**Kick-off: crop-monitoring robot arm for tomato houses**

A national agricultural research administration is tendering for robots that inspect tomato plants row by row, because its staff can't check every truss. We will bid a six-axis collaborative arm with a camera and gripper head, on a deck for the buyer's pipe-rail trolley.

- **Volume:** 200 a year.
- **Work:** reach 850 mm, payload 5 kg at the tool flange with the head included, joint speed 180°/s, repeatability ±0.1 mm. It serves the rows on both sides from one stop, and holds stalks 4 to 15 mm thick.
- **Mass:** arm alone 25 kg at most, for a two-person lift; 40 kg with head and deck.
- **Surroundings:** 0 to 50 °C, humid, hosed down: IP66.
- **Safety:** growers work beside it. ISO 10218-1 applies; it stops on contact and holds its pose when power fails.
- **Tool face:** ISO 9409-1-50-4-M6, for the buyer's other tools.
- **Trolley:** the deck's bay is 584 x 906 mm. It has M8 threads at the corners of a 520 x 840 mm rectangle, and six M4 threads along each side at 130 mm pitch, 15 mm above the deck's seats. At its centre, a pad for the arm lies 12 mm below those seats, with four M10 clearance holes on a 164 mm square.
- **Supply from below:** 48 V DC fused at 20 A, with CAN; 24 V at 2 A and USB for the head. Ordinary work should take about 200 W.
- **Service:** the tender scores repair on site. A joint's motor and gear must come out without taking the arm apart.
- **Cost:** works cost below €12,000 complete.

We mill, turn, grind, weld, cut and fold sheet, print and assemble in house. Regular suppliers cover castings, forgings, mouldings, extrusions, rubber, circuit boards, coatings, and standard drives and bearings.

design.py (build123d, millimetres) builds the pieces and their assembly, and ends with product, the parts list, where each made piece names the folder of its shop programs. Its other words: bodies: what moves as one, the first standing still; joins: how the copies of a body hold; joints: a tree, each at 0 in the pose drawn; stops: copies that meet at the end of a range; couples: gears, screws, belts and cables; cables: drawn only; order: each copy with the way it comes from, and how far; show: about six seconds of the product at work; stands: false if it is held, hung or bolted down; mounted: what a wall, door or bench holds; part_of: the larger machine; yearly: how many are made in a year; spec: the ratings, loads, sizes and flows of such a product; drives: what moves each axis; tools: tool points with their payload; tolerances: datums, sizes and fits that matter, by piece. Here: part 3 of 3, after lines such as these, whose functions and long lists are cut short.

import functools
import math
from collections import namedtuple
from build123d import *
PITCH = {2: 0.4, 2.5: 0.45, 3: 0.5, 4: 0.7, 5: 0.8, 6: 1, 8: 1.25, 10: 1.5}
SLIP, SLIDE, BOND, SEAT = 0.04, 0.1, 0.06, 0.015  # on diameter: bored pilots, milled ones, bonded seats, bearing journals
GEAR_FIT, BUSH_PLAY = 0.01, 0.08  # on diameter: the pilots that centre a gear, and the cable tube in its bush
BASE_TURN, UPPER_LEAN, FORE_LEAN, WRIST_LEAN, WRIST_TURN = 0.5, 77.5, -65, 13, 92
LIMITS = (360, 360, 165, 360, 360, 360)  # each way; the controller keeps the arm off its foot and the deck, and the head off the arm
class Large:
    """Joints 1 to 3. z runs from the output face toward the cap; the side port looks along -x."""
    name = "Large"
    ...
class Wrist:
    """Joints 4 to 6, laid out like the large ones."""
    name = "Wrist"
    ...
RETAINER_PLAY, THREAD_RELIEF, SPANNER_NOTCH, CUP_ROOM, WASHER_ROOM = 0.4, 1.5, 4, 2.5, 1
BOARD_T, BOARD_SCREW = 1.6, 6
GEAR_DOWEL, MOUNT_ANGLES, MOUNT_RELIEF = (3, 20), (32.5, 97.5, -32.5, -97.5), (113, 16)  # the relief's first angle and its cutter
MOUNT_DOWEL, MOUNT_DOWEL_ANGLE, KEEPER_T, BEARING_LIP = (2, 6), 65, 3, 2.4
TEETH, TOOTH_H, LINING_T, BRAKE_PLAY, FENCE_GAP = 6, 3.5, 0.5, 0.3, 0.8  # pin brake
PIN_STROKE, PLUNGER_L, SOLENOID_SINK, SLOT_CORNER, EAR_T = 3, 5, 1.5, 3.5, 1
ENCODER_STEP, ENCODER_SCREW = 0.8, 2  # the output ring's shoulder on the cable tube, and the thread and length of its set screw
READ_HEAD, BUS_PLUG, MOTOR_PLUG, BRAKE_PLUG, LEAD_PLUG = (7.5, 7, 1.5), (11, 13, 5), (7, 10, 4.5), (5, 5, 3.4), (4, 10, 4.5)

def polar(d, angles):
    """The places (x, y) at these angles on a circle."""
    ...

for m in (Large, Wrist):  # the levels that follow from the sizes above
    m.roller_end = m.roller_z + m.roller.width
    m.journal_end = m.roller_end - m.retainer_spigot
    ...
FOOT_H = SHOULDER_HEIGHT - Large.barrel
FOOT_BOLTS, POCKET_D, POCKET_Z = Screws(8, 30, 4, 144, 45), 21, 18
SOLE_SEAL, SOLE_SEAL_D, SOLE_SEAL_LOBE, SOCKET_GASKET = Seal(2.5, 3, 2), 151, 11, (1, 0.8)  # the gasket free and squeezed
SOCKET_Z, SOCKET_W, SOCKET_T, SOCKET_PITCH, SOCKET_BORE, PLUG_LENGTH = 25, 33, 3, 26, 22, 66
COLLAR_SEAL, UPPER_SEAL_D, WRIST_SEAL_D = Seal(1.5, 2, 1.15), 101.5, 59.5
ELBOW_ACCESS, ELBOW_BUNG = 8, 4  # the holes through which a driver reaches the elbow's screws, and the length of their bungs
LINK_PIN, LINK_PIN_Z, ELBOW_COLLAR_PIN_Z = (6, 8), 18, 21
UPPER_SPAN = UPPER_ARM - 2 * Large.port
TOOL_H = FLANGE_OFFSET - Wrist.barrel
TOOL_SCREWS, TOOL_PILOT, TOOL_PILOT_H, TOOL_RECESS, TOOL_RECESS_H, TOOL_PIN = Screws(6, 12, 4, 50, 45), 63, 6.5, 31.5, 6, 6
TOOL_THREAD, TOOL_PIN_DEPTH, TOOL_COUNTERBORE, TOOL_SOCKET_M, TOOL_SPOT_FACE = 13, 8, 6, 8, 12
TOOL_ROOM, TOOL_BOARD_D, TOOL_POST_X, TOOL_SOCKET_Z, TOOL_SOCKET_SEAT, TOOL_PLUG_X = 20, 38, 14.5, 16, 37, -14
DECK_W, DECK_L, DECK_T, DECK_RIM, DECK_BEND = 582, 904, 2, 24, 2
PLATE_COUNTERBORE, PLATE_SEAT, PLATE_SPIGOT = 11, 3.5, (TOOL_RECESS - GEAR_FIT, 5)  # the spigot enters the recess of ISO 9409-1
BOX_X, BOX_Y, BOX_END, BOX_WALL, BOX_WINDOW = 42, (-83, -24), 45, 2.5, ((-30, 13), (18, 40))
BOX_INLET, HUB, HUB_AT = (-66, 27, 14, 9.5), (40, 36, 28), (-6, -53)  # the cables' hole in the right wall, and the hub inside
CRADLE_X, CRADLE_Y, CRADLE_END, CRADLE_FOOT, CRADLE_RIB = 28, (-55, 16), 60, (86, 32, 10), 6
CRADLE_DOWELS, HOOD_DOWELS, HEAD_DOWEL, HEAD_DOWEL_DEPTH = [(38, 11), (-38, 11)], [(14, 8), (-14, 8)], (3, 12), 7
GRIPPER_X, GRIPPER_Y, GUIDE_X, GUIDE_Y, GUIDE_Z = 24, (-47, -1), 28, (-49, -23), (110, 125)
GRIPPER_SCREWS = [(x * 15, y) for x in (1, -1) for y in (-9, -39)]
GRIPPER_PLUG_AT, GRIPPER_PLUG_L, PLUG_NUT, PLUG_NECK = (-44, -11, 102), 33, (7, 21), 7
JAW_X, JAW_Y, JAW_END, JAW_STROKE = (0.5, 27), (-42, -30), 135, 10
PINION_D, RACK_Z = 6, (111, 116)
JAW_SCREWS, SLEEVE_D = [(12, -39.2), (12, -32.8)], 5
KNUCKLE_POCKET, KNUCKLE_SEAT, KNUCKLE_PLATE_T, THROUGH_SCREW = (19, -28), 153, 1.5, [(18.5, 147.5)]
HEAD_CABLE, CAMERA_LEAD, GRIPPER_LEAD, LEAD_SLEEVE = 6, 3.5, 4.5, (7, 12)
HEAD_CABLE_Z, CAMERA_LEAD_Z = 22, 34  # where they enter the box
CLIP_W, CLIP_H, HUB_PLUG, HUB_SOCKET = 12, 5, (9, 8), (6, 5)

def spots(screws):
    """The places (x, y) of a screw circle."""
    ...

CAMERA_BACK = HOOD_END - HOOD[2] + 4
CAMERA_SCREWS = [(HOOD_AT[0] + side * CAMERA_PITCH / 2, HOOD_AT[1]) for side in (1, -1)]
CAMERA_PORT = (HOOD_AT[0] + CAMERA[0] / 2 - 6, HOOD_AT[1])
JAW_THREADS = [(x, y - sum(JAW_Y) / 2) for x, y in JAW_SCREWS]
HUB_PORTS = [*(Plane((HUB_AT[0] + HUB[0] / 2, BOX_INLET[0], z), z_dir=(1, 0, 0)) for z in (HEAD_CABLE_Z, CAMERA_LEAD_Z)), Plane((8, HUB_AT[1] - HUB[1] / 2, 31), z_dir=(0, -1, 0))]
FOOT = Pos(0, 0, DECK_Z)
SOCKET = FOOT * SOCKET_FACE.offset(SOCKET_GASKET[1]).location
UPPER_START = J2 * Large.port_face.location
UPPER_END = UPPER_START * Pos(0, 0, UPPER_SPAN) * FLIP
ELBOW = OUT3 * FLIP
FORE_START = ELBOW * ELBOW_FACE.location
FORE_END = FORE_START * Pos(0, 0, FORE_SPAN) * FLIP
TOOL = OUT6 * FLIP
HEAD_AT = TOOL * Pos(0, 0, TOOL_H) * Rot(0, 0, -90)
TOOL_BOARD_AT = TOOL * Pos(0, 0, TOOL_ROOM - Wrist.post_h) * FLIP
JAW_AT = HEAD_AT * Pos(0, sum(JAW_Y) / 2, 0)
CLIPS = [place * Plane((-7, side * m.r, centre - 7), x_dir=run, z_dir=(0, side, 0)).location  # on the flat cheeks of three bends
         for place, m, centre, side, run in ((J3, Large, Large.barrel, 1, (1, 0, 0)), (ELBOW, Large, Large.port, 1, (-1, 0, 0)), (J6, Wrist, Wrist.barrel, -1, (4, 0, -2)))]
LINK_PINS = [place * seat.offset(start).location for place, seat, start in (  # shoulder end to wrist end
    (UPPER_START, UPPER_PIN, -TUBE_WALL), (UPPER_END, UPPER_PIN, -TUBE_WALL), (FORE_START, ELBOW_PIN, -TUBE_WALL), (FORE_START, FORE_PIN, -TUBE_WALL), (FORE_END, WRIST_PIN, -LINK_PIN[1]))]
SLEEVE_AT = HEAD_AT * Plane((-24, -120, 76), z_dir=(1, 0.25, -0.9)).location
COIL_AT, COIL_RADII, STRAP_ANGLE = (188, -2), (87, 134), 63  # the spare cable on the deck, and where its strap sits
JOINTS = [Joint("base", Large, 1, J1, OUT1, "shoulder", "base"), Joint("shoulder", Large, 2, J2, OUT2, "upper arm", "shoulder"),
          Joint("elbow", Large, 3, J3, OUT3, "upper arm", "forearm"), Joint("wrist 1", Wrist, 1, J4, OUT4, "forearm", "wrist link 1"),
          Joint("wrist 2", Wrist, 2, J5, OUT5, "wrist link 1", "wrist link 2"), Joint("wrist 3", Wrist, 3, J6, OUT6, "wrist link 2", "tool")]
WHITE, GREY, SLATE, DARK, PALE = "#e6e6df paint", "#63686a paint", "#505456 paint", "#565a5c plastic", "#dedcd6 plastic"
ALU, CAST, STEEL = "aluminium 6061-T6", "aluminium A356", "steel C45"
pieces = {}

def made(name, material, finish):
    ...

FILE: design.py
def bought(name, what, material=None, finish=None, grams=None, **more):
    pieces[name] = {key: value for key, value in {"bought": what, "material": material, "finish": finish, "grams": grams, **more}.items() if value}


def screw(name, m, length, kind="A2-70, nylon patch", finish="stainless steel", **more):
    bought(name, f"ISO4762 M{m}x{length} {kind}", finish=finish, **more)


def thread(d, start, end, male=False, pitch=None):
    return {"male": male, "d": d, "pitch": pitch or PITCH[d], "from": list(start), "to": list(end)}


LOCKED = ("12.9, thread lock", "blackened steel")
# The gear sets have the standard circular splines, and are ordered with a wide boss, a dowel hole and a bored wave generator with a long hub.
GEAR = {Large: "strain wave reducer, high-torque hollow cup set 25, 100 to 1, 87 N m", Wrist: "strain wave reducer, hollow cup set 17, 100 to 1, 24 N m"}
BRAKE = {m: f"pin brake solenoid 12 V, 2 W, {m.solenoid.pin} mm guided pin, stroke {PIN_STROKE}, spring-applied" for m in (Large, Wrist)}
MOTOR = {Large: "frameless torque motor 76 x 26, bore 44, 2 N m, 48 V, 12 A, 3000 rpm", Wrist: "frameless torque motor 50 x 14, bore 26, 0.42 N m, 48 V, 4.4 A"}
for m in (Large, Wrist):
    n, size = m.name + " ", int(m is Wrist)
    for name, material, finish in (("housing", CAST, WHITE), ("cap", "ASA", DARK), ("gasket", "foam", "dark grey rubber"), ("band", "rubber EPDM", "black rubber"),
                                   ("output flange", STEEL, "blackened steel"), ("clamp ring", STEEL, "blackened steel"), ("retainer", STEEL, "blackened steel"),
                                   ("cable tube", STEEL, "blackened steel"), ("gear spacer", ALU, "aluminium"), ("motor carrier", ALU, "aluminium"),
                                   ("motor shaft", "alloy steel 42CrMo4", "steel"), ("rear plate", ALU, "aluminium"), ("brake hub", "alloy steel 42CrMo4", "blackened steel"),
                                   ("bearing keeper", "stainless steel 303", "stainless steel"), ("brake ring", "spring steel", "blackened steel"),
                                   ("pressure plate", "spring steel", "blackened steel"), ("drive board", "FR4", "green")):
        made(n + name, material, finish)
    for name, start, end in (("output flange", m.journal_end + THREAD_RELIEF, m.cup_z), ("retainer", m.journal_end + 0.5, m.roller_end + m.retainer_t)):
        pieces[n + name]["threads"] = [thread(m.retainer_m, (0, 0, end), (0, 0, start), name != "retainer", m.retainer_pitch)]
    for name, screws in (("port", m.port_screws), ("ring", m.ring_screws), ("cup", m.cup_screws), ("gear", m.gear_screws), ("board", (m.post_m, BOARD_SCREW)),
                         ("motor", (m.mount_m, m.mount_screw)), ("keeper", m.keeper_screws), ("short cap", (m.cap_m, m.cap_screws[0][3])), ("long cap", (m.cap_m, m.cap_screws[1][3]))):
        screw(f"{n}{name} screw", *screws[:2], *(() if "cap" in name else LOCKED))
    roller = "crossed roller bearing {} x {} x {}, split outer ring, sealed".format(*m.roller)
    ball = "thin section bearing {} x {} x {}, radial, sealed".format(*m.ball)
    for name, what, material, finish, grams in (
            ("output bearing inner ring", roller, "bearing steel", "ground steel", (128, 67)), ("output bearing outer ring", roller, "bearing steel", "ground steel", (172, 93)),
            ("shaft bearing inner ring", ball, "bearing steel", "ground steel", (10, 3)), ("shaft bearing outer ring", ball, "bearing steel", "ground steel", (15, 5)),
            ("circular spline", GEAR[m], "cast iron", "grey steel", (210, 75)), ("flexspline", GEAR[m], "alloy steel", "bright steel", (84, 30)),
            ("wave generator", GEAR[m], "bearing steel", "bright steel", (126, 45)), ("stator", MOTOR[m], "laminated silicon steel", "steel", (320, 69)),
            ("windings", MOTOR[m], "copper, potted", "copper", (105, 43)), ("rotor", MOTOR[m], "steel ring with neodymium magnets", "nickel", (160, 49)),
            ("shaft seal", "rotary shaft seal {} x {} x {}".format(*m.seal), "rubber NBR", "black rubber", (3, 1)),
            ("inner seal", f"rotary shaft seal {m.tube_d} x {m.cam_bore} x {m.seal.width}", "rubber NBR", "black rubber", (1.8, 0.6)),
            ("sealing washer", f"nylon sealing washer, self-retaining on an M{m.cap_m} screw", "PA6", "black plastic", (0.02, 0.01)),
            ("brake solenoid", BRAKE[m], "steel", "zinc steel", (16, 10)), ("brake pin", BRAKE[m], "hardened steel", "steel", (2.8, 1.7)),
            ("brake lining", f"friction lining {m.clutch_d} x {m.lining_bore} x {LINING_T}, dry, friction 0.35", "phenolic friction material", "brown", (0.6, 0.3)),
            ("tail bush", "plain bush {} x {} x {}, steel-backed PTFE, greased".format(*m.bush), "steel", "zinc steel", (6, 1.6)),
            ("cable bush", f"nylon tube {m.tube_bore} x 0.5, cut to length as a cable bush", "PA6", "white plastic", (3.7, 1.4)),
            ("wave washer", f"wave washer for a {m.ball.od} mm bearing seat, free height 2, {(50, 25)[size]} N", "spring steel", "blackened steel", (0.8, 0.4)),
            ("disc spring", "disc spring, ball bearing series, {1} x {0} x {2}, ".format(*m.disc) + ("free height 1.5, 135 N", "free height 0.95, 47 N")[size], "spring steel", "blackened steel", (5.1, 1.3)),
            ("snap ring", "light flat-wire snap ring (circlip) for a shaft, {0} x {3}".format(*m.snap_ring), "spring steel", "blackened steel", (1.5, 0.5)),
            ("motor encoder ring", "magnetic encoder ring {} x {}, incremental, 16384 steps".format(*m.track), "steel", "black", (4, 2.5)),
            ("output encoder ring", f"magnetic encoder ring {m.out_track} on a hub, bore {m.tube_d - ENCODER_STEP:g}, absolute 18 bit", "steel", "black", (5, 2.7))):
        bought(n + name, what, material, finish, grams[size], flexible=name == "snap ring")
    pieces[n + "output encoder ring"]["threads"] = [thread(ENCODER_SCREW, *((x, 0, m.encoder_screw_z) for x in (m.encoder_hub / 2, m.encoder_hub / 2 - ENCODER_SCREW)))]
    bought(n + "standoff", f"hexagon standoff M{m.post_m} x {m.post_h}, male and female", "steel", "zinc steel", (2.2, 1.1)[size],
           threads=[thread(m.post_m, (0, 0, 0), (0, 0, -m.post_stud), True), thread(m.post_m, (0, 0, m.post_h), (0, 0, m.post_h - 6))])

GRIPPER = "electric parallel gripper, servo motor with encoder, rack and pinion, 24 V, 20 mm, 100 N"
CONNECTOR = "latched rectangular connector, 2 power and 2 signal contacts, 48 V, 40 A, IP67"
BUS = "keyed wire-to-board plug and socket, 2 power and 2 signal contacts, 60 V, 30 A"
bought("Encoder read head", "two-track magnetic encoder read head with a non-volatile turn counter, 3.3 V, SPI", "epoxy", "black plastic", 0.2)
for name, what, grams in (("Bus plug", BUS, 2), ("Tool bus plug", BUS, 2), ("Motor plug", "keyed wire-to-board plug and socket, 3 poles, 60 V, 25 A", 0.6),
                          ("Brake plug", "keyed wire-to-board plug and socket, 2 poles, 1 A", 0.2), ("Tool lead plug", "keyed wire-to-board plug and socket, 4 poles, 3 A", 0.4)):
    bought(name, what, "PA6", "#e0b020 plastic", grams)
for name, material, finish in (("Backing plate", "mild steel S235", "zinc steel"), ("Deck", "stainless steel 304", "#cfcdc6 paint"), ("Foot", CAST, WHITE), ("Elbow", CAST, WHITE),
                               ("Knuckle plate", "stainless steel 304", "stainless steel"), ("Upper collar", ALU, SLATE), ("Elbow collar", ALU, SLATE), ("Wrist collar", ALU, SLATE),
                               ("Upper tube", ALU, GREY), ("Forearm tube", ALU, GREY), ("Tool flange", ALU, "aluminium"), ("Tool board", "FR4", "green"),
                               ("Head plate", ALU, WHITE), ("Head box", "PA12", "#7f87a0 plastic"), ("Cradle", "PA12", PALE), ("Camera hood", "PA12", PALE),
                               *((f"{side} {tier} finger", "PA12", PALE) for side in ("Right", "Left") for tier in ("lower", "upper"))):
    made(name, material, finish)
for name, m, length in (("Solenoid screw", 2, 4), ("Socket screw", 3, 10), ("Head screw", *TOOL_SCREWS[:2]), ("Box screw", 3, 16), ("Cradle screw", 4, 16),
                        ("Gripper screw", 4, 16), ("Knuckle screw", 3, 25), ("Tier screw", 3, 20), ("Through screw", 3, 35), ("Camera screw", 3, 8)):
    screw(name, m, length)
screw("Foot bolt", *FOOT_BOLTS[:2], "8.8, thread lock", finish="#b8a878 zinc steel")
screw("Rim screw", 4, 8, hosted=True)  # these and the deck bolts go into the trolley
bought("Deck bolt", "ISO4017 M8x12", finish="stainless steel", hosted=True)
for name, what in (("Foot washer", "ISO7089 M8"), ("Foot dowel", "ISO2338 6x20"), ("Head dowel", "ISO2338 6x12"), ("Large dowel", "ISO2338 4x12"), ("Wrist dowel", "ISO2338 3x8"),
                   *((name, "ISO2338 {}x{}".format(*size)) for name, size in (("Gear dowel", GEAR_DOWEL), ("Cradle dowel", HEAD_DOWEL))),
                   ("Link pin", "ISO2338 {}x{} A2, set in the link's adhesive".format(*LINK_PIN)), ("Encoder set screw", f"ISO4026 M{ENCODER_SCREW}x{ENCODER_SCREW} thread lock"),
                   ("Box insert", "INSERT M3x6"), ("Knuckle insert", "INSERT M3x6"), ("Tier insert", "INSERT M3x6"), ("Hood insert", "INSERT M4x6")):
    bought(name, what)
bought("Motor dowel", "slotted spring pin ISO 8752 {} x {}".format(*MOUNT_DOWEL), "spring steel", "oiled spring steel", 0.09)
bought("Knuckle sleeve", f"plain steel spacer sleeve {SLEEVE_D} x 3.2 x {KNUCKLE_SEAT - JAW_END}", "stainless steel", "stainless steel", 1.6)
bought("Elbow bung", f"sealing bung for an {ELBOW_ACCESS} mm hole", "silicone", "#e6e6df rubber", 0.3)
bought("Dust cap", "push-in sealing cap for an M8 socket", "silicone", "black rubber", 0.3)
bought("Lead sleeve", "stretch-on marker sleeve", "rubber CR", "black rubber", 0.3)
bought("Hub plug", "sealed keyed push-pull plug, 24 V, 3 A, IP66", "TPU", "black plastic", 1.5)
bought("Upper O-ring", f"ORING {UPPER_SEAL_D - COLLAR_SEAL.cord:g}x{COLLAR_SEAL.cord}", "rubber EPDM")
bought("Wrist O-ring", f"ORING {WRIST_SEAL_D - COLLAR_SEAL.cord:g}x{COLLAR_SEAL.cord}", "rubber EPDM")
bought("Sole O-ring", f"O-ring 160 x {SOLE_SEAL.cord}", "rubber EPDM", "black rubber", 3)
bought("Socket gasket", "flat flange gasket of the base socket", "rubber EPDM", "black rubber", 1)
bought("Sealing bung", f"sealing bung for a {TOOL_COUNTERBORE} mm hole", "silicone", "grey rubber", 0.3)
bought("Thermal pad", "soft thermal gap pad, 3 W/m K", "silicone", "grey rubber", 6)
bought("Box grommet", "split oval grommet with cord grip, for two cables", "rubber EPDM", "black rubber", 1)
bought("Cable clip", f"bond-on guide clip for a {HEAD_CABLE} mm cable", "PA6", "black plastic", 0.5)
bought("Base socket", CONNECTOR, "zinc die casting", "nickel", 45)
bought("Base plug", CONNECTOR, "PA6-GF30", "#232428 plastic", 50)
bought("Cable strap", "hook-and-loop cable strap, 20 wide", "fabric", "black", 4)
bought("Tool socket", "M8 panel socket, 4 poles, 24 V, 3 A, IP67, with its own seal", "nickel-plated brass", "nickel", 6, threads=[thread(8, (0, 0, 0), (0, 0, -10), True, 1)])
bought("Head hub", "potted USB hub and RS-485 module, 24 V, 2 W, IP66", "ABS", "black plastic", 35)
bought("Gripper", GRIPPER, "aluminium", "#2b2a2e paint", 400, threads=[thread(4, (x, y, CRADLE_END), (x, y, CRADLE_END + 8)) for x, y in GRIPPER_SCREWS])
bought("Gripper jaw", GRIPPER, "steel", "bright steel", 28, threads=[thread(3, (x, y, JAW_END), (x, y, JAW_END - 7)) for x, y in JAW_THREADS])
bought("Gripper pinion", GRIPPER, "steel", "bright steel", 3)
for name, material, finish, grams in (("Gripper plug", "TPU", "black plastic", 6), ("Plug nut", "nickel-plated brass", "nickel", 4)):
    bought(name, "angled M8 plug, 24 V, 3 A", material, finish, grams)
bought("Camera", "stereo depth camera 72 x 18 x 19, USB, 5 V, 2.5 W", "aluminium", "black", 50, threads=[thread(3, (x, y, CAMERA_BACK), (x, y, CAMERA_BACK + 5)) for x, y in CAMERA_SCREWS])
bought("Camera plug", "angled USB plug", "TPU", "black plastic", 6)

# ---------------------------------------------------------------- bodies, joins, joints


def point(place, *xyz):
    return [round(v, 3) for v in (place * Pos(*xyz)).position]


def way(place, *xyz):
    return [round(v, 6) for v in ((place * Pos(*xyz)).position - place.position).normalized()]


def copies(name, count, batch=1):
    return [f"{name}-{(batch - 1) * count + i + 1}" for i in range(count)]


def some(j, name, count):
    """A joint's copies of a piece; names with a capital are shared by both sizes."""
    return copies(name, count, JOINTS.index(j) + 1) if name[0].isupper() else copies(f"{j.m.name} {name}", count, j.k)


def one(j, name):
    return some(j, name, 1)[0]


def each(j, *names):
    return [one(j, name) for name in names]


def finger(side, k):
    return [f"{side} lower finger-1", f"{side} upper finger-1", *copies("Knuckle screw", 2, k), *copies("Knuckle insert", 2, k), *copies("Tier screw", 2, k),
            *copies("Knuckle sleeve", 2, k), f"Knuckle plate-{k}", f"Tier insert-{k}", f"Through screw-{k}"]


TOOL_STANDOFFS, TOOL_BOARD_SCREWS = copies("Wrist standoff", 2, 7), copies("Wrist board screw", 2, 7)
bodies = {
    "base": ["Backing plate-1"],
    "shoulder": [],
    "upper arm": ["Upper tube-1", "Cable clip-1", *copies("Upper O-ring", 2), *copies("Upper collar", 2), *copies("Link pin", 2), "Large dowel-4", "Large dowel-5",
                  *copies("Large port screw", 12, 4), *copies("Large port screw", 12, 5)],
    "forearm": ["Elbow-1", *copies("Elbow bung", 12), *copies("Link pin", 5)[2:], "Elbow collar-1", "Forearm tube-1", "Wrist collar-1", "Wrist dowel-4",
                "Wrist O-ring-1", "Cable clip-2", *copies("Wrist port screw", 8, 4)],
    "wrist link 1": [],
    "wrist link 2": ["Cable clip-3"],
    "tool": ["Tool flange-1", *copies("Sealing bung", 8), "Thermal pad-1", "Box grommet-1", "Dust cap-1", *copies("Hub plug", 3), *copies("Cradle dowel", 4), "Plug nut-1", "Lead sleeve-1",
             *TOOL_STANDOFFS, "Tool board-1", *TOOL_BOARD_SCREWS, "Tool bus plug-1", "Tool lead plug-1", "Tool socket-1", "Head dowel-1", "Head plate-1", *copies("Head screw", 4),
             "Head box-1", *copies("Box insert", 4), *copies("Box screw", 4), "Head hub-1", "Cradle-1", *copies("Cradle screw", 4), "Gripper-1", *copies("Gripper screw", 6), "Gripper plug-1",
             "Camera hood-1", *copies("Hood insert", 2), "Camera-1", *copies("Camera screw", 2), "Camera plug-1"],
    "pinion": ["Gripper pinion-1"],
    "right jaw": ["Gripper jaw-1", *finger("Right", 1)],
    "left jaw": ["Gripper jaw-2", *finger("Left", 2)],
}

joins = [*([c, "Backing plate-1", "press"] for c in copies("Foot dowel", 2)), *([c, "Upper tube-1", "glue"] for c in copies("Upper collar", 2)),
         ["Large dowel-4", "Upper collar-1", "press"], ["Large dowel-5", "Upper collar-2", "press"], ["Wrist dowel-4", "Wrist collar-1", "press"],
         ["Elbow collar-1", "Elbow-1", "glue"], ["Elbow collar-1", "Forearm tube-1", "glue"], ["Wrist collar-1", "Forearm tube-1", "glue"],
         ["Tool bus plug-1", "Tool board-1", "solder"], ["Tool lead plug-1", "Tool board-1", "solder"], ["Head dowel-1", "Tool flange-1", "press"],
         ["Head hub-1", "Head plate-1", "glue"], ["Camera plug-1", "Camera-1", "press"], ["Box grommet-1", "Head box-1", "press"],
         ["Thermal pad-1", "Tool flange-1", "glue"],  # it sticks by its own tack
         ["Cable strap-1", "Deck-1", "rests"],  # it is wound round the coil, and lies on the deck with it
         ["Gripper plug-1", "Gripper-1", "press"],  # it is pushed in and held by its coupling nut
         *([c, cheek, "glue"] for c, cheek in zip(copies("Cable clip", 3), ("Large housing-3", "Elbow-1", "Wrist housing-3"))),
         *([c, "Tool flange-1", "press"] for c in copies("Sealing bung", 8)), *([c, "Elbow-1", "press"] for c in copies("Elbow bung", 12)),
         ["Dust cap-1", "Tool socket-1", "press"], *([c, "Head hub-1", "press"] for c in copies("Hub plug", 3)),
         *([c, collar, "press"] for c, collar in zip(copies("Link pin", 5), (*copies("Upper collar", 2), "Elbow collar-1", "Elbow collar-1", "Wrist collar-1"))),
         *([c, seat, "press"] for k, seat in ((1, "Head plate-1"), (2, "Cradle-1")) for c in copies("Cradle dowel", 2, k)),
         *([c, f"{side} lower finger-1", "glue"] for k, side in ((1, "Right"), (2, "Left")) for c in copies("Knuckle sleeve", 2, k)),
         # the knurled inserts are melted in
         *([c, "Head box-1", "press"] for c in copies("Box insert", 4)), *([c, "Camera hood-1", "press"] for c in copies("Hood insert", 2)),
         ["Tier insert-1", "Right upper finger-1", "press"], ["Tier insert-2", "Left upper finger-1", "press"],
         *([c, f"{side} lower finger-1", "press"] for k, side in ((1, "Right"), (2, "Left")) for c in copies("Knuckle insert", 2, k))]
BAND_SEATS = ["Foot-1", "Large housing-1", "Elbow-1", "Wrist housing-2", "Wrist housing-3", "Tool flange-1"]
POSE = [BASE_TURN, UPPER_LEAN, UPPER_LEAN - FORE_LEAN, WRIST_LEAN - FORE_LEAN, -WRIST_TURN, 0]  # each joint's angle from the upright zero of the controller
joints, inner_joints, couples, drives, stops = [], [], [], [], []
for j, band_seat, angle, limit in zip(JOINTS, BAND_SEATS, POSE, LIMITS):
    m, rotor, pin, clutch = j.m, f"{j.name} rotor", f"{j.name} brake pin", f"{j.name} brake ring"
    linings = some(j, "brake lining", 2)
    plugs = [*some(j, "Bus plug", 2), *each(j, "Motor plug", "Brake plug", "Encoder read head")]
    bodies[j.case] += [*each(j, "housing", "cap", "gasket", "output bearing outer ring", "clamp ring", "gear spacer", "circular spline", "motor carrier", "shaft seal", "stator",
                             "windings", "wave washer", "rear plate", "bearing keeper", "brake solenoid", "drive board", "Gear dowel", "Motor dowel"), *plugs, *some(j, "shaft bearing outer ring", 2),
                       *some(j, "short cap screw", 2), *some(j, "long cap screw", 2), *some(j, "ring screw", m.ring_screws.count), *some(j, "gear screw", m.gear_screws.count),
                       *some(j, "standoff", 4), *some(j, "board screw", 4), *some(j, "Solenoid screw", 2), *some(j, "motor screw", 4), *some(j, "keeper screw", 3), *some(j, "sealing washer", 4)]
    bodies[j.driven] += [*each(j, "band", "dowel", "output flange", "output bearing inner ring", "retainer", "flexspline", "cable tube", "cable bush", "output encoder ring", "Encoder set screw"),
                         *some(j, "port screw", m.port_screws.count), *some(j, "cup screw", m.cup_screws.count)]
    bodies[rotor] = [*each(j, "motor shaft", "rotor", "wave generator", "tail bush", "brake hub", "snap ring", "motor encoder ring", "inner seal", "disc spring", "pressure plate"),
                     *some(j, "shaft bearing inner ring", 2)]
    bodies[pin], bodies[clutch] = each(j, "brake pin"), each(j, "brake ring") + linings
    joins += [[*each(j, "stator", "motor carrier"), "glue"], [*each(j, "rotor", "motor shaft"), "glue"], [*each(j, "motor encoder ring", "brake hub"), "glue"],
              *([c, one(j, "brake ring"), "glue"] for c in linings), *([c, one(j, "gear spacer"), "press"] for c in each(j, "Gear dowel", "Motor dowel")),
              [*each(j, "inner seal", "wave generator"), "press"], [*each(j, "shaft seal", "motor carrier"), "press"], [*each(j, "dowel", "output flange"), "press"],
              [one(j, "band"), band_seat, "press"], [*each(j, "cable bush", "cable tube"), "glue"], [*each(j, "snap ring", "brake hub"), "snap"],
              *([c, one(j, "motor shaft"), "press"] for c in each(j, "wave generator", "tail bush", "brake hub") + some(j, "shaft bearing inner ring", 2)),
              *([c, one(j, "drive board"), "solder"] for c in plugs)]  # the sockets are soldered, their plugs latch in
    carried = j in JOINTS[:2]  # the first two joints stand on their outputs
    hinge = {"type": "hinge", "at": point(j.at, 0, 0, m.roller_z)}
    joints.append({"name": j.name, **hinge, "on": j.driven if carried else j.case, "moves": j.case if carried else j.driven, "axis": way(j.at, 0, 0, 1 if carried else -1),
                   "range": [-limit - angle, limit - angle]})
    inner_joints += [{"name": rotor, **hinge, "on": j.case, "moves": rotor, "axis": way(j.at, 0, 0, -1)},
                     {"name": clutch, **hinge, "on": rotor, "moves": clutch, "axis": way(j.at, 0, 0, -1), "holds_by": [one(j, "pressure plate"), linings[0]]},
                     {"name": pin, "type": "slide", "on": j.case, "moves": pin, "at": point(j.at, m.solenoid_x, 0, m.solenoid_z + m.solenoid.height / 2), "axis": way(j.at, 1, 0, 0),
                      "range": [0, PIN_STROKE], "holds_by": each(j, "brake solenoid", "brake pin")}]  # the coil holds it in, the unit's own spring out
    stops += [{"joint": pin, "at": end, "between": each(j, "brake pin", "brake solenoid")} for end in (0, PIN_STROKE)]
    couples.append({"follows": rotor, "drive": j.name, "ratio": -100, "between": each(j, "wave generator", "flexspline"), "unit": True})
    # rated: the motor's lasting torque x 100 x 0.7, within the gears' limits of mean torque (140 and 39); peak: the gear's repeated peak.
    # Each drive works out its winding's temperature from the current, and the controller slows the arm as it nears the limit.
    drives.append({"joint": j.name, "by": each(j, "stator", "rotor"), "rated": 140 if m is Large else 29, "peak": 204 if m is Large else 54, "speed": 180, "brake": True})
for name, body, k, side in (("grip", "right jaw", 1, 1), ("left jaw", "left jaw", 2, -1)):
    joints.append({"name": name, "type": "slide", "on": "tool", "moves": body, "at": point(JAW_AT, 0, 0, GUIDE_Z[1] - 6), "axis": way(HEAD_AT, side, 0, 0), "range": [0, JAW_STROKE]})
    stops += [{"joint": name, "at": end, "between": [f"Gripper jaw-{k}", "Gripper-1"]} for end in (0, JAW_STROKE)]
inner_joints.append({"name": "pinion", "type": "hinge", "on": "tool", "moves": "pinion", "at": point(JAW_AT, 0, 0, RACK_Z[0]), "axis": way(HEAD_AT, 0, 0, -1)})
couples += [{"follows": "pinion", "drive": "grip", "ratio": 360 / (math.pi * PINION_D), "between": ["Gripper pinion-1", "Gripper jaw-1"], "unit": True},
            {"follows": "left jaw", "drive": "pinion", "ratio": math.pi * PINION_D / 360, "between": ["Gripper jaw-2", "Gripper pinion-1"], "unit": True}]
drives.append({"joint": "grip", "by": ["Gripper-1", "Gripper jaw-1"], "rated": 100, "peak": 140, "speed": 40})  # both jaws together

# ---------------------------------------------------------------- order of assembly


def put(names, place, direction, travel=60):
    """A step along a direction of that place; 1 and -1 stand for its z."""
    direction = direction if isinstance(direction, tuple) else (0, 0, direction)
    return {"put": [names] if isinstance(names, str) else names, "from": way(place, *direction), "travel": travel}


def group(name, first, *steps):
    return {"group": name, "steps": [{"put": [first]}, *steps]}


def port_steps(housing, flange, screws):
    """A housing, elbow, foot or tool flange is screwed to a flange. In service, a stubby key reaches a housing's screws past the motor."""
    return [put(housing, flange, -1), put(screws, flange, -1, 140)]


def banded_steps(j, first, *steps):
    """What a joint drives takes the joint's band, and goes on its output."""
    return [group(f"{j.name} seat", first, *steps, put(one(j, "band"), j.out, 1)), *port_steps(f"@{j.name} seat", j.out, some(j, "port screw", j.m.port_screws.count))]


def joint_steps(j):
    m, slant = j.m, (1, 0, 1)
    front, rear = zip(some(j, "shaft bearing inner ring", 2), some(j, "shaft bearing outer ring", 2))

    def fit(name, direction=1, count=1):
        return put(f"@{j.name} {name[1:]}" if name[0] == "@" else some(j, name, count), j.at, direction, 140)

    def slid(names, lift):
        """What is wider than the way past the housing's roof comes in on the slant, and is then lowered."""
        return {"put": names, "path": [[lift * v for v in way(j.at, 0, 0, 1)], [90 * v for v in way(j.at, *slant)]]}

    washers = some(j, "sealing washer", 4)
    sealed = [step for c, washer in zip(some(j, "short cap screw", 2) + some(j, "long cap screw", 2), washers)
              for step in (group(f"sealed {c}", c, put(washer, j.at, (-1, 0, -1))), put(f"@sealed {c}", j.at, slant, 140))]
    # The gear goes together as its maker asks: circular spline, flexspline, and the wave generator last. All three come out again from the cap's side.
    return [group(f"{j.name} output", one(j, "output flange"), fit("dowel", -1), put(each(j, "output bearing inner ring", "output bearing outer ring"), j.at, 1), fit("retainer")),
            fit("@output", -1), fit("clamp ring", -1), fit("ring screw", -1, m.ring_screws.count),
            group(f"{j.name} spacer", one(j, "gear spacer"), fit("Gear dowel"), fit("Motor dowel")), slid([f"@{j.name} spacer"], 15),
            fit("circular spline"), fit("gear screw", 1, m.gear_screws.count), fit("flexspline"), fit("cable tube"), fit("cup screw", 1, m.cup_screws.count), fit("cable bush"),
            group(f"{j.name} lined ring", one(j, "brake ring"), *(put(c, j.at, side) for c, side in zip(some(j, "brake lining", 2), (-1, 1)))),
            group(f"{j.name} clutch", one(j, "brake hub"), fit("@lined ring", -1), fit("pressure plate", -1), fit("disc spring", -1), fit("snap ring", -1)),
            # both bearings are pressed on the bare shaft by their inner rings
            group(f"{j.name} shaft", one(j, "motor shaft"), fit("rotor"), fit("tail bush"), put(list(front), j.at, -1), fit("bearing keeper"), put(list(rear), j.at, 1),
                  fit("rear plate"), fit("keeper screw", 1, 3), fit("@clutch"), fit("motor encoder ring")),
            group(f"{j.name} motor", one(j, "motor carrier"), fit("shaft seal", -1), fit("wave washer"), put(each(j, "stator", "windings"), j.at, 1), fit("@shaft"),
                  fit("standoff", 1, 4), fit("wave generator", -1), fit("inner seal", -1)),
            fit("@motor"), fit("motor screw", 1, 4), fit("output encoder ring"), fit("Encoder set screw", (1, 0, 0)),
            slid(each(j, "brake solenoid", "brake pin"), m.brake_end - m.plate_top + 0.5), fit("Solenoid screw", 1, 2),
            group(f"{j.name} board", one(j, "drive board"), fit("Encoder read head", -1), fit("Motor plug", -1), fit("Bus plug", 1, 2), fit("Brake plug")),
            fit("@board"), fit("board screw", 1, 4), fit("gasket", slant), fit("cap", slant), *sealed]


def finger_steps(side, k):
    lower, upper, *_ = finger(side, k)
    up, down = (0, 1, 0), (0, -1, 0)
    return [group(f"{side} tier", upper, put(f"Tier insert-{k}", HEAD_AT, down)),
            group(f"{side} finger", lower, put(copies("Knuckle insert", 2, k), HEAD_AT, up), put(copies("Knuckle sleeve", 2, k), HEAD_AT, 1, 90), put(f"@{side} tier", HEAD_AT, up),
                  put(copies("Tier screw", 2, k), HEAD_AT, up), put(f"Through screw-{k}", HEAD_AT, down)),
            put(f"@{side} finger", HEAD_AT, 1), put(f"Knuckle plate-{k}", HEAD_AT, 1, 110), put(copies("Knuckle screw", 2, k), HEAD_AT, 1, 110)]


def pinned(k):
    return put(f"Link pin-{k}", LINK_PINS[k - 1], 1)


order = [
    group("lower arm", "Upper tube-1", put("Upper collar-1", UPPER_START, -1), put("Upper collar-2", UPPER_END, -1), put("Large dowel-4", UPPER_START, -1), put("Large dowel-5", UPPER_END, -1),
          pinned(1), pinned(2), put("Upper O-ring-1", UPPER_START, -1), put("Upper O-ring-2", UPPER_END, -1),
          *port_steps("Large housing-2", UPPER_START, copies("Large port screw", 12, 4)), *port_steps("Large housing-3", UPPER_END, copies("Large port screw", 12, 5)),
          *joint_steps(JOINTS[1]), *joint_steps(JOINTS[2]), *banded_steps(JOINTS[1], "Large housing-1"), *joint_steps(JOINTS[0]),
          *banded_steps(JOINTS[0], "Foot-1", put("Socket gasket-1", SOCKET, 1), put("Base socket-1", SOCKET, 1), put(copies("Socket screw", 4), SOCKET, 1)), put("Sole O-ring-1", FOOT, -1)),
    {"put": ["Backing plate-1"]}, put(copies("Foot dowel", 2), FOOT, 1), put("Deck-1", FOOT, 1), put(copies("Deck bolt", 4), FOOT, 1),
    put(copies("Rim screw", 6, 1), FOOT, (-1, 0, 0), 20), put(copies("Rim screw", 6, 2), FOOT, (1, 0, 0), 20),
    put("@lower arm", FOOT, 1),
    *({"put": [f"{name}-{k + 1}"], "path": [[0, 0, 35], [3 * x, 3 * y, 0]]} for name in ("Foot washer", "Foot bolt") for k, (x, y) in enumerate(spots(FOOT_BOLTS))),
    *banded_steps(JOINTS[2], "Elbow-1", put("Elbow collar-1", FORE_START, 1), pinned(3), put("Forearm tube-1", FORE_START, 1), pinned(4),
                  put("Wrist collar-1", FORE_START, 1), pinned(5), put("Wrist dowel-4", FORE_START, 1)),
    put(copies("Elbow bung", 12), ELBOW, 1),
    put("Wrist O-ring-1", FORE_END, -1), *port_steps("Wrist housing-1", FORE_END, copies("Wrist port screw", 8, 4)), *joint_steps(JOINTS[3]),
    *banded_steps(JOINTS[3], "Wrist housing-2"), *joint_steps(JOINTS[4]),
    *banded_steps(JOINTS[4], "Wrist housing-3"), *joint_steps(JOINTS[5]),
    group("tool board", "Tool board-1", put("Tool bus plug-1", TOOL, -1), put("Tool lead plug-1", TOOL, 1)),
    *banded_steps(JOINTS[5], "Tool flange-1", put("Tool socket-1", TOOL, (-1, 0, 0)), put("Dust cap-1", TOOL, (-1, 0, 0)), put(TOOL_STANDOFFS, TOOL, -1), put("Thermal pad-1", TOOL, -1),
                  put("@tool board", TOOL, -1), put(TOOL_BOARD_SCREWS, TOOL, -1)),
    put(copies("Sealing bung", 8), TOOL, 1), *(put(f"Cable clip-{k + 1}", place, 1, 20) for k, place in enumerate(CLIPS)),
    group("head plate", "Head plate-1", put("Head hub-1", HEAD_AT, 1), put(copies("Cradle dowel", 2), HEAD_AT, 1),
          *(put(c, HEAD_AT * port.location, 1) for c, port in zip(copies("Hub plug", 3), HUB_PORTS)),
          group("box", "Head box-1", put(copies("Box insert", 4), HEAD_AT, -1), put("Box grommet-1", HEAD_AT, (1, 0, 0))),
          put("@box", HEAD_AT, 1), put(copies("Box screw", 4), HEAD_AT, -1)),
    put("Head dowel-1", HEAD_AT, 1), put("@head plate", HEAD_AT, 1), put(copies("Head screw", 4), HEAD_AT, 1),
    group("camera", "Camera hood-1", put(copies("Hood insert", 2), HEAD_AT, -1), put("Camera-1", HEAD_AT, 1), put(copies("Camera screw", 2), HEAD_AT, -1), put("Camera plug-1", HEAD_AT, -1)),
    group("cradle", "Cradle-1", put(["Gripper-1", "Gripper pinion-1", *copies("Gripper jaw", 2)], HEAD_AT, 1), put(copies("Cradle dowel", 2, 2), HEAD_AT, 1),
          put("@camera", HEAD_AT, 1, 90), put(copies("Gripper screw", 6), HEAD_AT, -1)),
    put("@cradle", HEAD_AT, 1), put(copies("Cradle screw", 4), HEAD_AT, 1, 140), *finger_steps("Right", 1), *finger_steps("Left", 2),
    put(["Gripper plug-1", "Plug nut-1"], HEAD_AT, (-1, 0, 0)), {"put": ["Lead sleeve-1"], "in_place": "threaded"}, put("Base plug-1", SOCKET, 1), {"put": ["Cable strap-1"], "in_place": "wound"},
]

# ---------------------------------------------------------------- cables
# 48 V: from the trolley's control box, fused there at 20 A, by the arm cable, the base connector and the red and black harness wires to all seven boards.
#       These wires are 2.5 mm2 under ETFE all the way to the tool board, so that the one fuse protects them. The controller shares the power out
#       between the drives, whose phase currents are drawn at a part of the rail's voltage: 960 W (20 A) lasting, and 1440 W (30 A) for a second.
#       The box holds the braking resistor. Its two-channel stop button slows the arm and cuts this rail: the drives lose power and every brake pin springs in.
#       The contacts of a harness section are pushed into their plug after the wires are threaded: red to contact 1 (48 V), black to 2 (ground), at both ends.
# CAN: the blue pair beside them, from board to board, ended on the tool board.
# 12 V, 0.4 A and 3.3 V, 0.15 A: made on each drive board, for gate drivers and brake, and for controller, transceiver and encoders.
# Each motor: three leads to the bridge of its own board (25 A peak in the large joints, 12 A in the wrist); they are plugged in from the side, at the board's edge.
# Each brake: a twin lead to the board's brake switch. Both encoders of a joint: the read head soldered under its board. It stores the count of turns
#       as the rail falls and takes it up again from the absolute ring, since a braked joint runs on by less than half a turn.
# 24 V, 2 A: from the tool board to the tool socket, with one switched output and one input. The lead is long enough to be plugged in outside the flange.
# 24 V, 2 A and USB: from the trolley by the outer head cable to the hub in the head box; from there one lead to the gripper and one to the camera.
#       That cable slides in three clips, and a loop behind the wrist gives it a whole turn each way. The joints' ranges are the arm's own;
#       with this head on, the controller keeps the turns of base and wrists, added up, within that one turn.
WIRE, PAIR = 2.7, 1.8  # over the insulation: a power wire, and the bus pair
BEND, WIRE_PITCH, WIRE_SHIFT = 3 * WIRE, (WIRE + PAIR) / 2 + 0.2, 1.2  # the harness's bends; its wires side by side; how far they lean away in a tube's mouth


def via(body, place, xyz, direction):
    return [body, point(place, *xyz), way(place, *direction)]


def backward(path):
    return [[body, p, [-v for v in d]] for body, p, d in reversed(path)]


def tube_way(j, k):
    """Wire k from the board's inner plug down the cable tube to the output."""
    m = j.m
    x, z = k * WIRE_PITCH, m.board_top + BUS_PLUG[2] / 2
    return [via(j.case, j.at, (m.tube_plug[0] + x, m.tube_plug[1] - BUS_PLUG[0] / 2, z), (0, -1, 0)), via(j.case, j.at, (x, BEND - WIRE_SHIFT, z), (0, -1, 0)),
            via(j.case, j.at, (x, -WIRE_SHIFT, z - BEND), (0, 0, -1)), via(j.driven, j.out, (0, -x, 12), (0, 0, -1))]


def port_way(j, k):
    """Wire k from the board's outer plug down past the motor to the side port."""
    m = j.m
    x, y, z = m.port_plug[0] - BUS_PLUG[0] / 2, -k * WIRE_PITCH, m.board_top + BUS_PLUG[2] / 2
    down = x - BEND - 2
    return [via(j.case, j.at, (x, m.port_plug[1] + y, z), (-1, 0, 0.25)), via(j.case, j.at, (down, y - 11.5, z - BEND), (0, 0, -1)),
            via(j.case, j.at, (down, y - 4, m.barrel + BEND), (0, 0.35, -1)), via(j.case, j.at, (down - BEND - 1, y - 1, m.barrel), (-1, 0.1, 0))]


def harness(start, end):
    """Two power wires and the bus pair between two ways."""
    return [{"d": size, "finish": finish, "through": start(k) + backward(end(k))}
            for k, size, finish in ((-1, WIRE, "red plastic"), (0, PAIR, "blue plastic"), (1, WIRE, "black plastic"))]


def tube(n, *more):
    return lambda k: tube_way(JOINTS[n], k) + [via(body, place, (x, y + 3 * k, z), d) for body, place, (x, y, z), d in more]


def port(n):
    return lambda k: port_way(JOINTS[n], k)


def upper_arm_way(k):
    """From the shoulder's board to the middle of the upper tube, in which the harness takes half a turn."""
    return port(1)(k) + [via("upper arm", UPPER_START, (3 * k, 0, UPPER_SPAN / 2), (0, 0, 1))]


def coil(angle, out, z):
    """A point of the spare cable, which is wound against the clock."""
    a, b, t = COIL_RADII[0] + out, COIL_RADII[1] + out, math.radians(angle)
    return via("base", FOOT, (COIL_AT[0] + a * math.cos(t), COIL_AT[1] + b * math.sin(t), z), (-a * math.sin(t), b * math.cos(t), 0))


def clipped(body, k):
    return via(body, CLIPS[k], (0, 0, CLIP_H), (1, 0, 0))


def head(xyz, direction):
    return via("tool", HEAD_AT, xyz, direction)


def plugged(k):
    return via("tool", HEAD_AT * HUB_PORTS[k].location, (0, 0, HUB_PLUG[1]), (0, 0, -1))


cables = [
    *harness(lambda k: [via("base", SOCKET, (3 * k, 0, -20), (0, 0, -1)), via("base", FOOT, (0, -3 * k, FOOT_H - 15), (0, 0, 1))], tube(0)),
    *harness(port(0), tube(1)), *harness(upper_arm_way, port(2)),
    *harness(tube(2, ("forearm", ELBOW, (0, 0, 25), (0, 0, 1)), ("forearm", FORE_START, (0, 0, -15), (0, 0, 1))), port(3)),
    *harness(tube(3), port(4)), *harness(tube(4), port(5)),
    *harness(tube(5), lambda k: [via("tool", TOOL_BOARD_AT, (0, -k * WIRE_PITCH, BOARD_T + BUS_PLUG[2]), (0, 0, 1))]),
    {"d": 2, "finish": "black plastic", "through": [via("tool", TOOL, xyz, d) for xyz, d in (
        ((TOOL_PLUG_X, LEAD_PLUG[1] / 2, 14.5), (0, 1, 0)), *(((x, y, 17), (y, -x, 0)) for x, y in polar(Wrist.roller.bore - 3, range(90, -91, -45))),
        ((-14.5, -8.5, 18), (-0.3, 1, 0)), ((-22, -0.5, 17), (-1, 0.25, -0.2)), ((10 - TOOL_SOCKET_SEAT, 0, TOOL_SOCKET_Z), (-1, 0, -0.1)))]},
]
for j in JOINTS:
    m = j.m
    low, high, rear = m.plate_top + 2, m.board_top + 1.5, m.solenoid_x - m.solenoid.length
    mouth, level, bend = m.motor_plug_x + MOTOR_PLUG[0] / 2, m.board_z - MOTOR_PLUG[2] / 2, 3 * m.lead
    loop = (((m.stator_d / 2 - m.stator_rim, m.lead_z), (1, 0, 0)), ((mouth + 1.5, m.lead_z), (1, 0, 0)), ((mouth + 1.5 + bend, m.lead_z + bend), (0, 0, 1)),
            ((mouth + 1.5 + bend, level - bend), (0, 0, 1)), ((mouth + 1.5, level), (-1, 0, 0)), ((mouth, level), (-1, 0, 0)))
    cables += [{"d": m.lead, "finish": finish, "through": [via(j.case, j.at, (x, y, z), d) for (x, z), d in loop]}
               for y, finish in ((-2.4, "red plastic"), (0, "yellow plastic"), (2.4, "black plastic"))]
    cables.append({"d": 1.1, "finish": "white plastic", "through": [via(j.case, j.at, (x, m.brake_plug[1], z), d) for x, z, d in (
        (rear, low, (-1, 0, 0)), (rear - (high - low) / 2, (low + high) / 2, (0, 0, 1)), (rear, high, (1, 0, 0)), (m.brake_plug[0] - BRAKE_PLUG[0] / 2, high, (1, 0, 0)))]})
# Each turn of the coil: how far outside the middle line, and how high, it lies at the strap, the back, the left, the front and the right
TURNS = (((-6, 31.6), (-6, 20), (-7, 19), (-14, 7), (-6, 7)), ((-6, 7.6), (-8, 7), (-7, 7), (14, 7), (6, 7)), ((6, 7.6), (8, 7), (5, 7), (4, 17), (6, 20)), ((6, 19.6), (10, 20), (6, 20), (18, 19), (-6, 20)))
SERVICE_LOOP = (((-50, 45, -85), (0, 1, -0.6)), ((-60, 80, -175), (0, 0.3, -1)), ((-25, 90, -215), (1, 0, 0)), ((12, 78, -170), (0.15, -0.3, 1)))
SLOT_LEVEL = -DECK_T - 4
cables += [
    {"d": 12, "finish": "black rubber", "through": [
        via("base", SOCKET, (0, 0, SOCKET_T + PLUG_LENGTH), (0, 0, 1)), via("base", FOOT, (38, -193, 36), (1, 0.1, 0.2)), via("base", FOOT, (104, -120, 44), (1, 1.25, 0)),
        via("base", FOOT, (190, -15, 26), (1, 1.5, 0)), via("base", FOOT, (236, 68, 31), (0.1, 1, 0.1)),
        *(coil(angle, *lie) for turn in TURNS for angle, lie in zip((STRAP_ANGLE, 125, 195, 270, 350), turn)), coil(STRAP_ANGLE, 6, 31.6), coil(120, -2, 34),
        via("base", FOOT, (104, 10, 35), (-0.15, -1, 0)), via("base", FOOT, (84, -85, 20), (-0.3, -1, -0.2)), via("base", FOOT, (46, -165, 10), (-0.8, -1, -0.15)),
        via("base", FOOT, (-4, -206, SLOT_LEVEL), (-1, -0.6, -0.35))]},
    {"d": HEAD_CABLE, "finish": "black rubber", "through": [
        via("base", FOOT, (-42, -212, SLOT_LEVEL), (0, 1, 0.5)), via("base", FOOT, (-44, -165, 5), (-0.1, 1, 0)), via("base", FOOT, (-76, -67, 3.2), (-0.45, 1, 0)),
        via("base", FOOT, (-121, 80, 3.2), (-0.1, 1, 0)), via("base", FOOT, (-77, 262, 3.2), (0.3, 1, 0)), via("base", FOOT, (-100, 330, 45), (-0.6, 0.5, 1)),
        via("upper arm", FOOT, (-142, 360, 145), (-0.1, 0.6, 1)), clipped("upper arm", 0), via("upper arm", FOOT, (-112, 488, 235), (1, 0.3, 0.7)),
        via("forearm", FOOT, (-38, 484, 288), (1, -0.5, 0.8)), clipped("forearm", 1), via("forearm", FOOT, (-6, 380, 350), (0, -1, 0.3)), via("forearm", FOOT, (-2, 215, 400), (0, -1, 0.45)),
        via("wrist link 1", FOOT, (-85, 135, 445), (-0.6, -0.2, 1)), via("wrist link 2", HEAD_AT, (-40, -48, -132), (-0.4, 1, 1)), clipped("wrist link 2", 2),
        *(via("wrist link 2", HEAD_AT, xyz, d) for xyz, d in SERVICE_LOOP), via("wrist link 2", HEAD_AT, (46, 22, -50), (0.25, -0.6, 1)),
        head((58, -16, 6), (0.25, -1, 1)), head((62, -46, HEAD_CABLE_Z), (0, -1, 0)), head((BOX_X, BOX_INLET[0], HEAD_CABLE_Z), (-1, 0, 0)),
        plugged(0)]},
    {"d": GRIPPER_LEAD, "finish": "black rubber", "through": [
        head((GRIPPER_PLUG_AT[0], GRIPPER_PLUG_AT[1] - GRIPPER_PLUG_L, GRIPPER_PLUG_AT[2]), (0, -1, 0)), head((-49, -85, 100), (0, -1, -0.1)),
        *(via("tool", SLEEVE_AT, (0, 0, z), (0, 0, 1)) for z in (-1, LEAD_SLEEVE[1] + 1)), head((3, -99, 39), (0.6, 1, -0.8)), plugged(2)]},
    {"d": CAMERA_LEAD, "finish": "black rubber", "through": [
        head((CAMERA_PORT[0] + 14, CAMERA_PORT[1] - 6.5, CAMERA_BACK - 11), (0, -1, 0)), head((30, -15, CAMERA_BACK - 11), (0, -1, -0.1)), head((28, -30, 72), (0.1, -0.2, -1)),
        head((42, -33, 60), (1, -0.6, -0.4)), head((55, -54, 42), (0, -1, -0.7)), head((BOX_X, BOX_INLET[0], CAMERA_LEAD_Z), (-1, 0, 0)),
        plugged(1)]},
]


def held(d, z, size, **more):
    """A diameter that is held closer than its process usually gives."""
    return {"at": [d / 2, 0, z], "size": size, **more}


tolerances = {"Head plate": {"features": [held(PLATE_SPIGOT[0], -2, "h7")]}, "Tool flange": {"features": [held(TOOL_RECESS, TOOL_H - 2, "H7")]}}
for m in (Large, Wrist):
    journal = m.ball.bore + SEAT
    for name, features in (("housing", [held(m.roller.od, m.roller_end - 2, "H6"), held(m.web_bore, m.seat_z - 1, "H6", position=0.01)]),
                           ("gear spacer", [held(m.web_bore - GEAR_FIT, m.seat_z - 1, "h6"), held(m.gear_d, m.gear_z + 1, "H6", position=0.02)]),
                           ("motor carrier", [held(m.gear_d - GEAR_FIT, m.mount_z - 1, "h6")]),
                           ("output flange", [held(m.roller.bore + SEAT, m.roller_z + 2, "h6"), held(m.boss_bore - GEAR_FIT, m.cup_z + 1, "h6", position=0.02), held(m.tube_d, m.cup_z, "H7")]),
                           ("cable tube", [held(m.tube_d - GEAR_FIT, m.cup_z, "h7"), held(m.tube_seal.bore, m.plate_top, "h7")]),
                           ("motor shaft", [held(m.cam_bore + m.press, m.gear_z + 2, "h5"), *(held(journal, z + 1, "h5") for z in (m.front_ball_z, m.rear_ball_z))]),
                           ("brake hub", [held(journal - m.press, m.brake_z, "H6")])):
        tolerances[f"{m.name} {name}"] = {"features": features}
    tolerances[f"{m.name} output flange"]["datums"] = [[m.roller.bore / 2 + 1, 0, m.roller_z], [(m.roller.bore + SEAT) / 2, 0, m.roller_z + 2]]
    tolerances[f"{m.name} housing"]["datums"] = [[m.roller.od / 2 - 1, 0, m.roller_end], [m.roller.od / 2, 0, m.roller_end - 2]]

product = {
    "name": "Greenhouse crop monitoring robot: six-axis collaborative arm with camera and gripper head",
    "yearly": 200,
    "pieces": pieces,
    "bodies": bodies,
    "joins": joins,
    "joints": joints + inner_joints,
    "stops": stops,
    "couples": couples,
    "drives": drives,
    "tools": [{"on": "Tool flange-1", "at": point(HEAD_AT, 0, 0, 0), "payload_kg": 5}],
    "tolerances": tolerances,
    "cables": cables,
    "order": order,
    "show": [
        {"move": {"base": 80, "shoulder": -60, "elbow": -65, "wrist 1": 15, "grip": JAW_STROKE}, "seconds": 1.6},
        {"move": {"shoulder": -70, "elbow": -95, "wrist 1": -35, "wrist 2": 35}, "seconds": 1},
        {"move": {"base": 100, "shoulder": -95, "elbow": -70, "wrist 1": 12, "wrist 2": -20, "wrist 3": 60}, "seconds": 1.2},
        {"move": {"grip": 0}, "seconds": 0.6},
        {"move": {"base": 0, "shoulder": 0, "elbow": 0, "wrist 1": 0, "wrist 2": 0, "wrist 3": 0}, "seconds": 1.8},
    ],
    "stands": False,
    "mounted": ["Backing plate-1"],
    "part_of": "greenhouse pipe-rail trolley",
    # 22 kg of arm, plus estimates of 1.1 kg for the head and 12.2 kg for deck and backing plate
    # IP66 is the arm's, up to its flange; the head's gripper and camera aren't sealed to it
    "spec": {"grams": 35300, "volts": 48, "watts": 200, "ip": 66, "celsius": [0, 50], "mates": [["Tool flange-1", "PCD 50"]]},
}
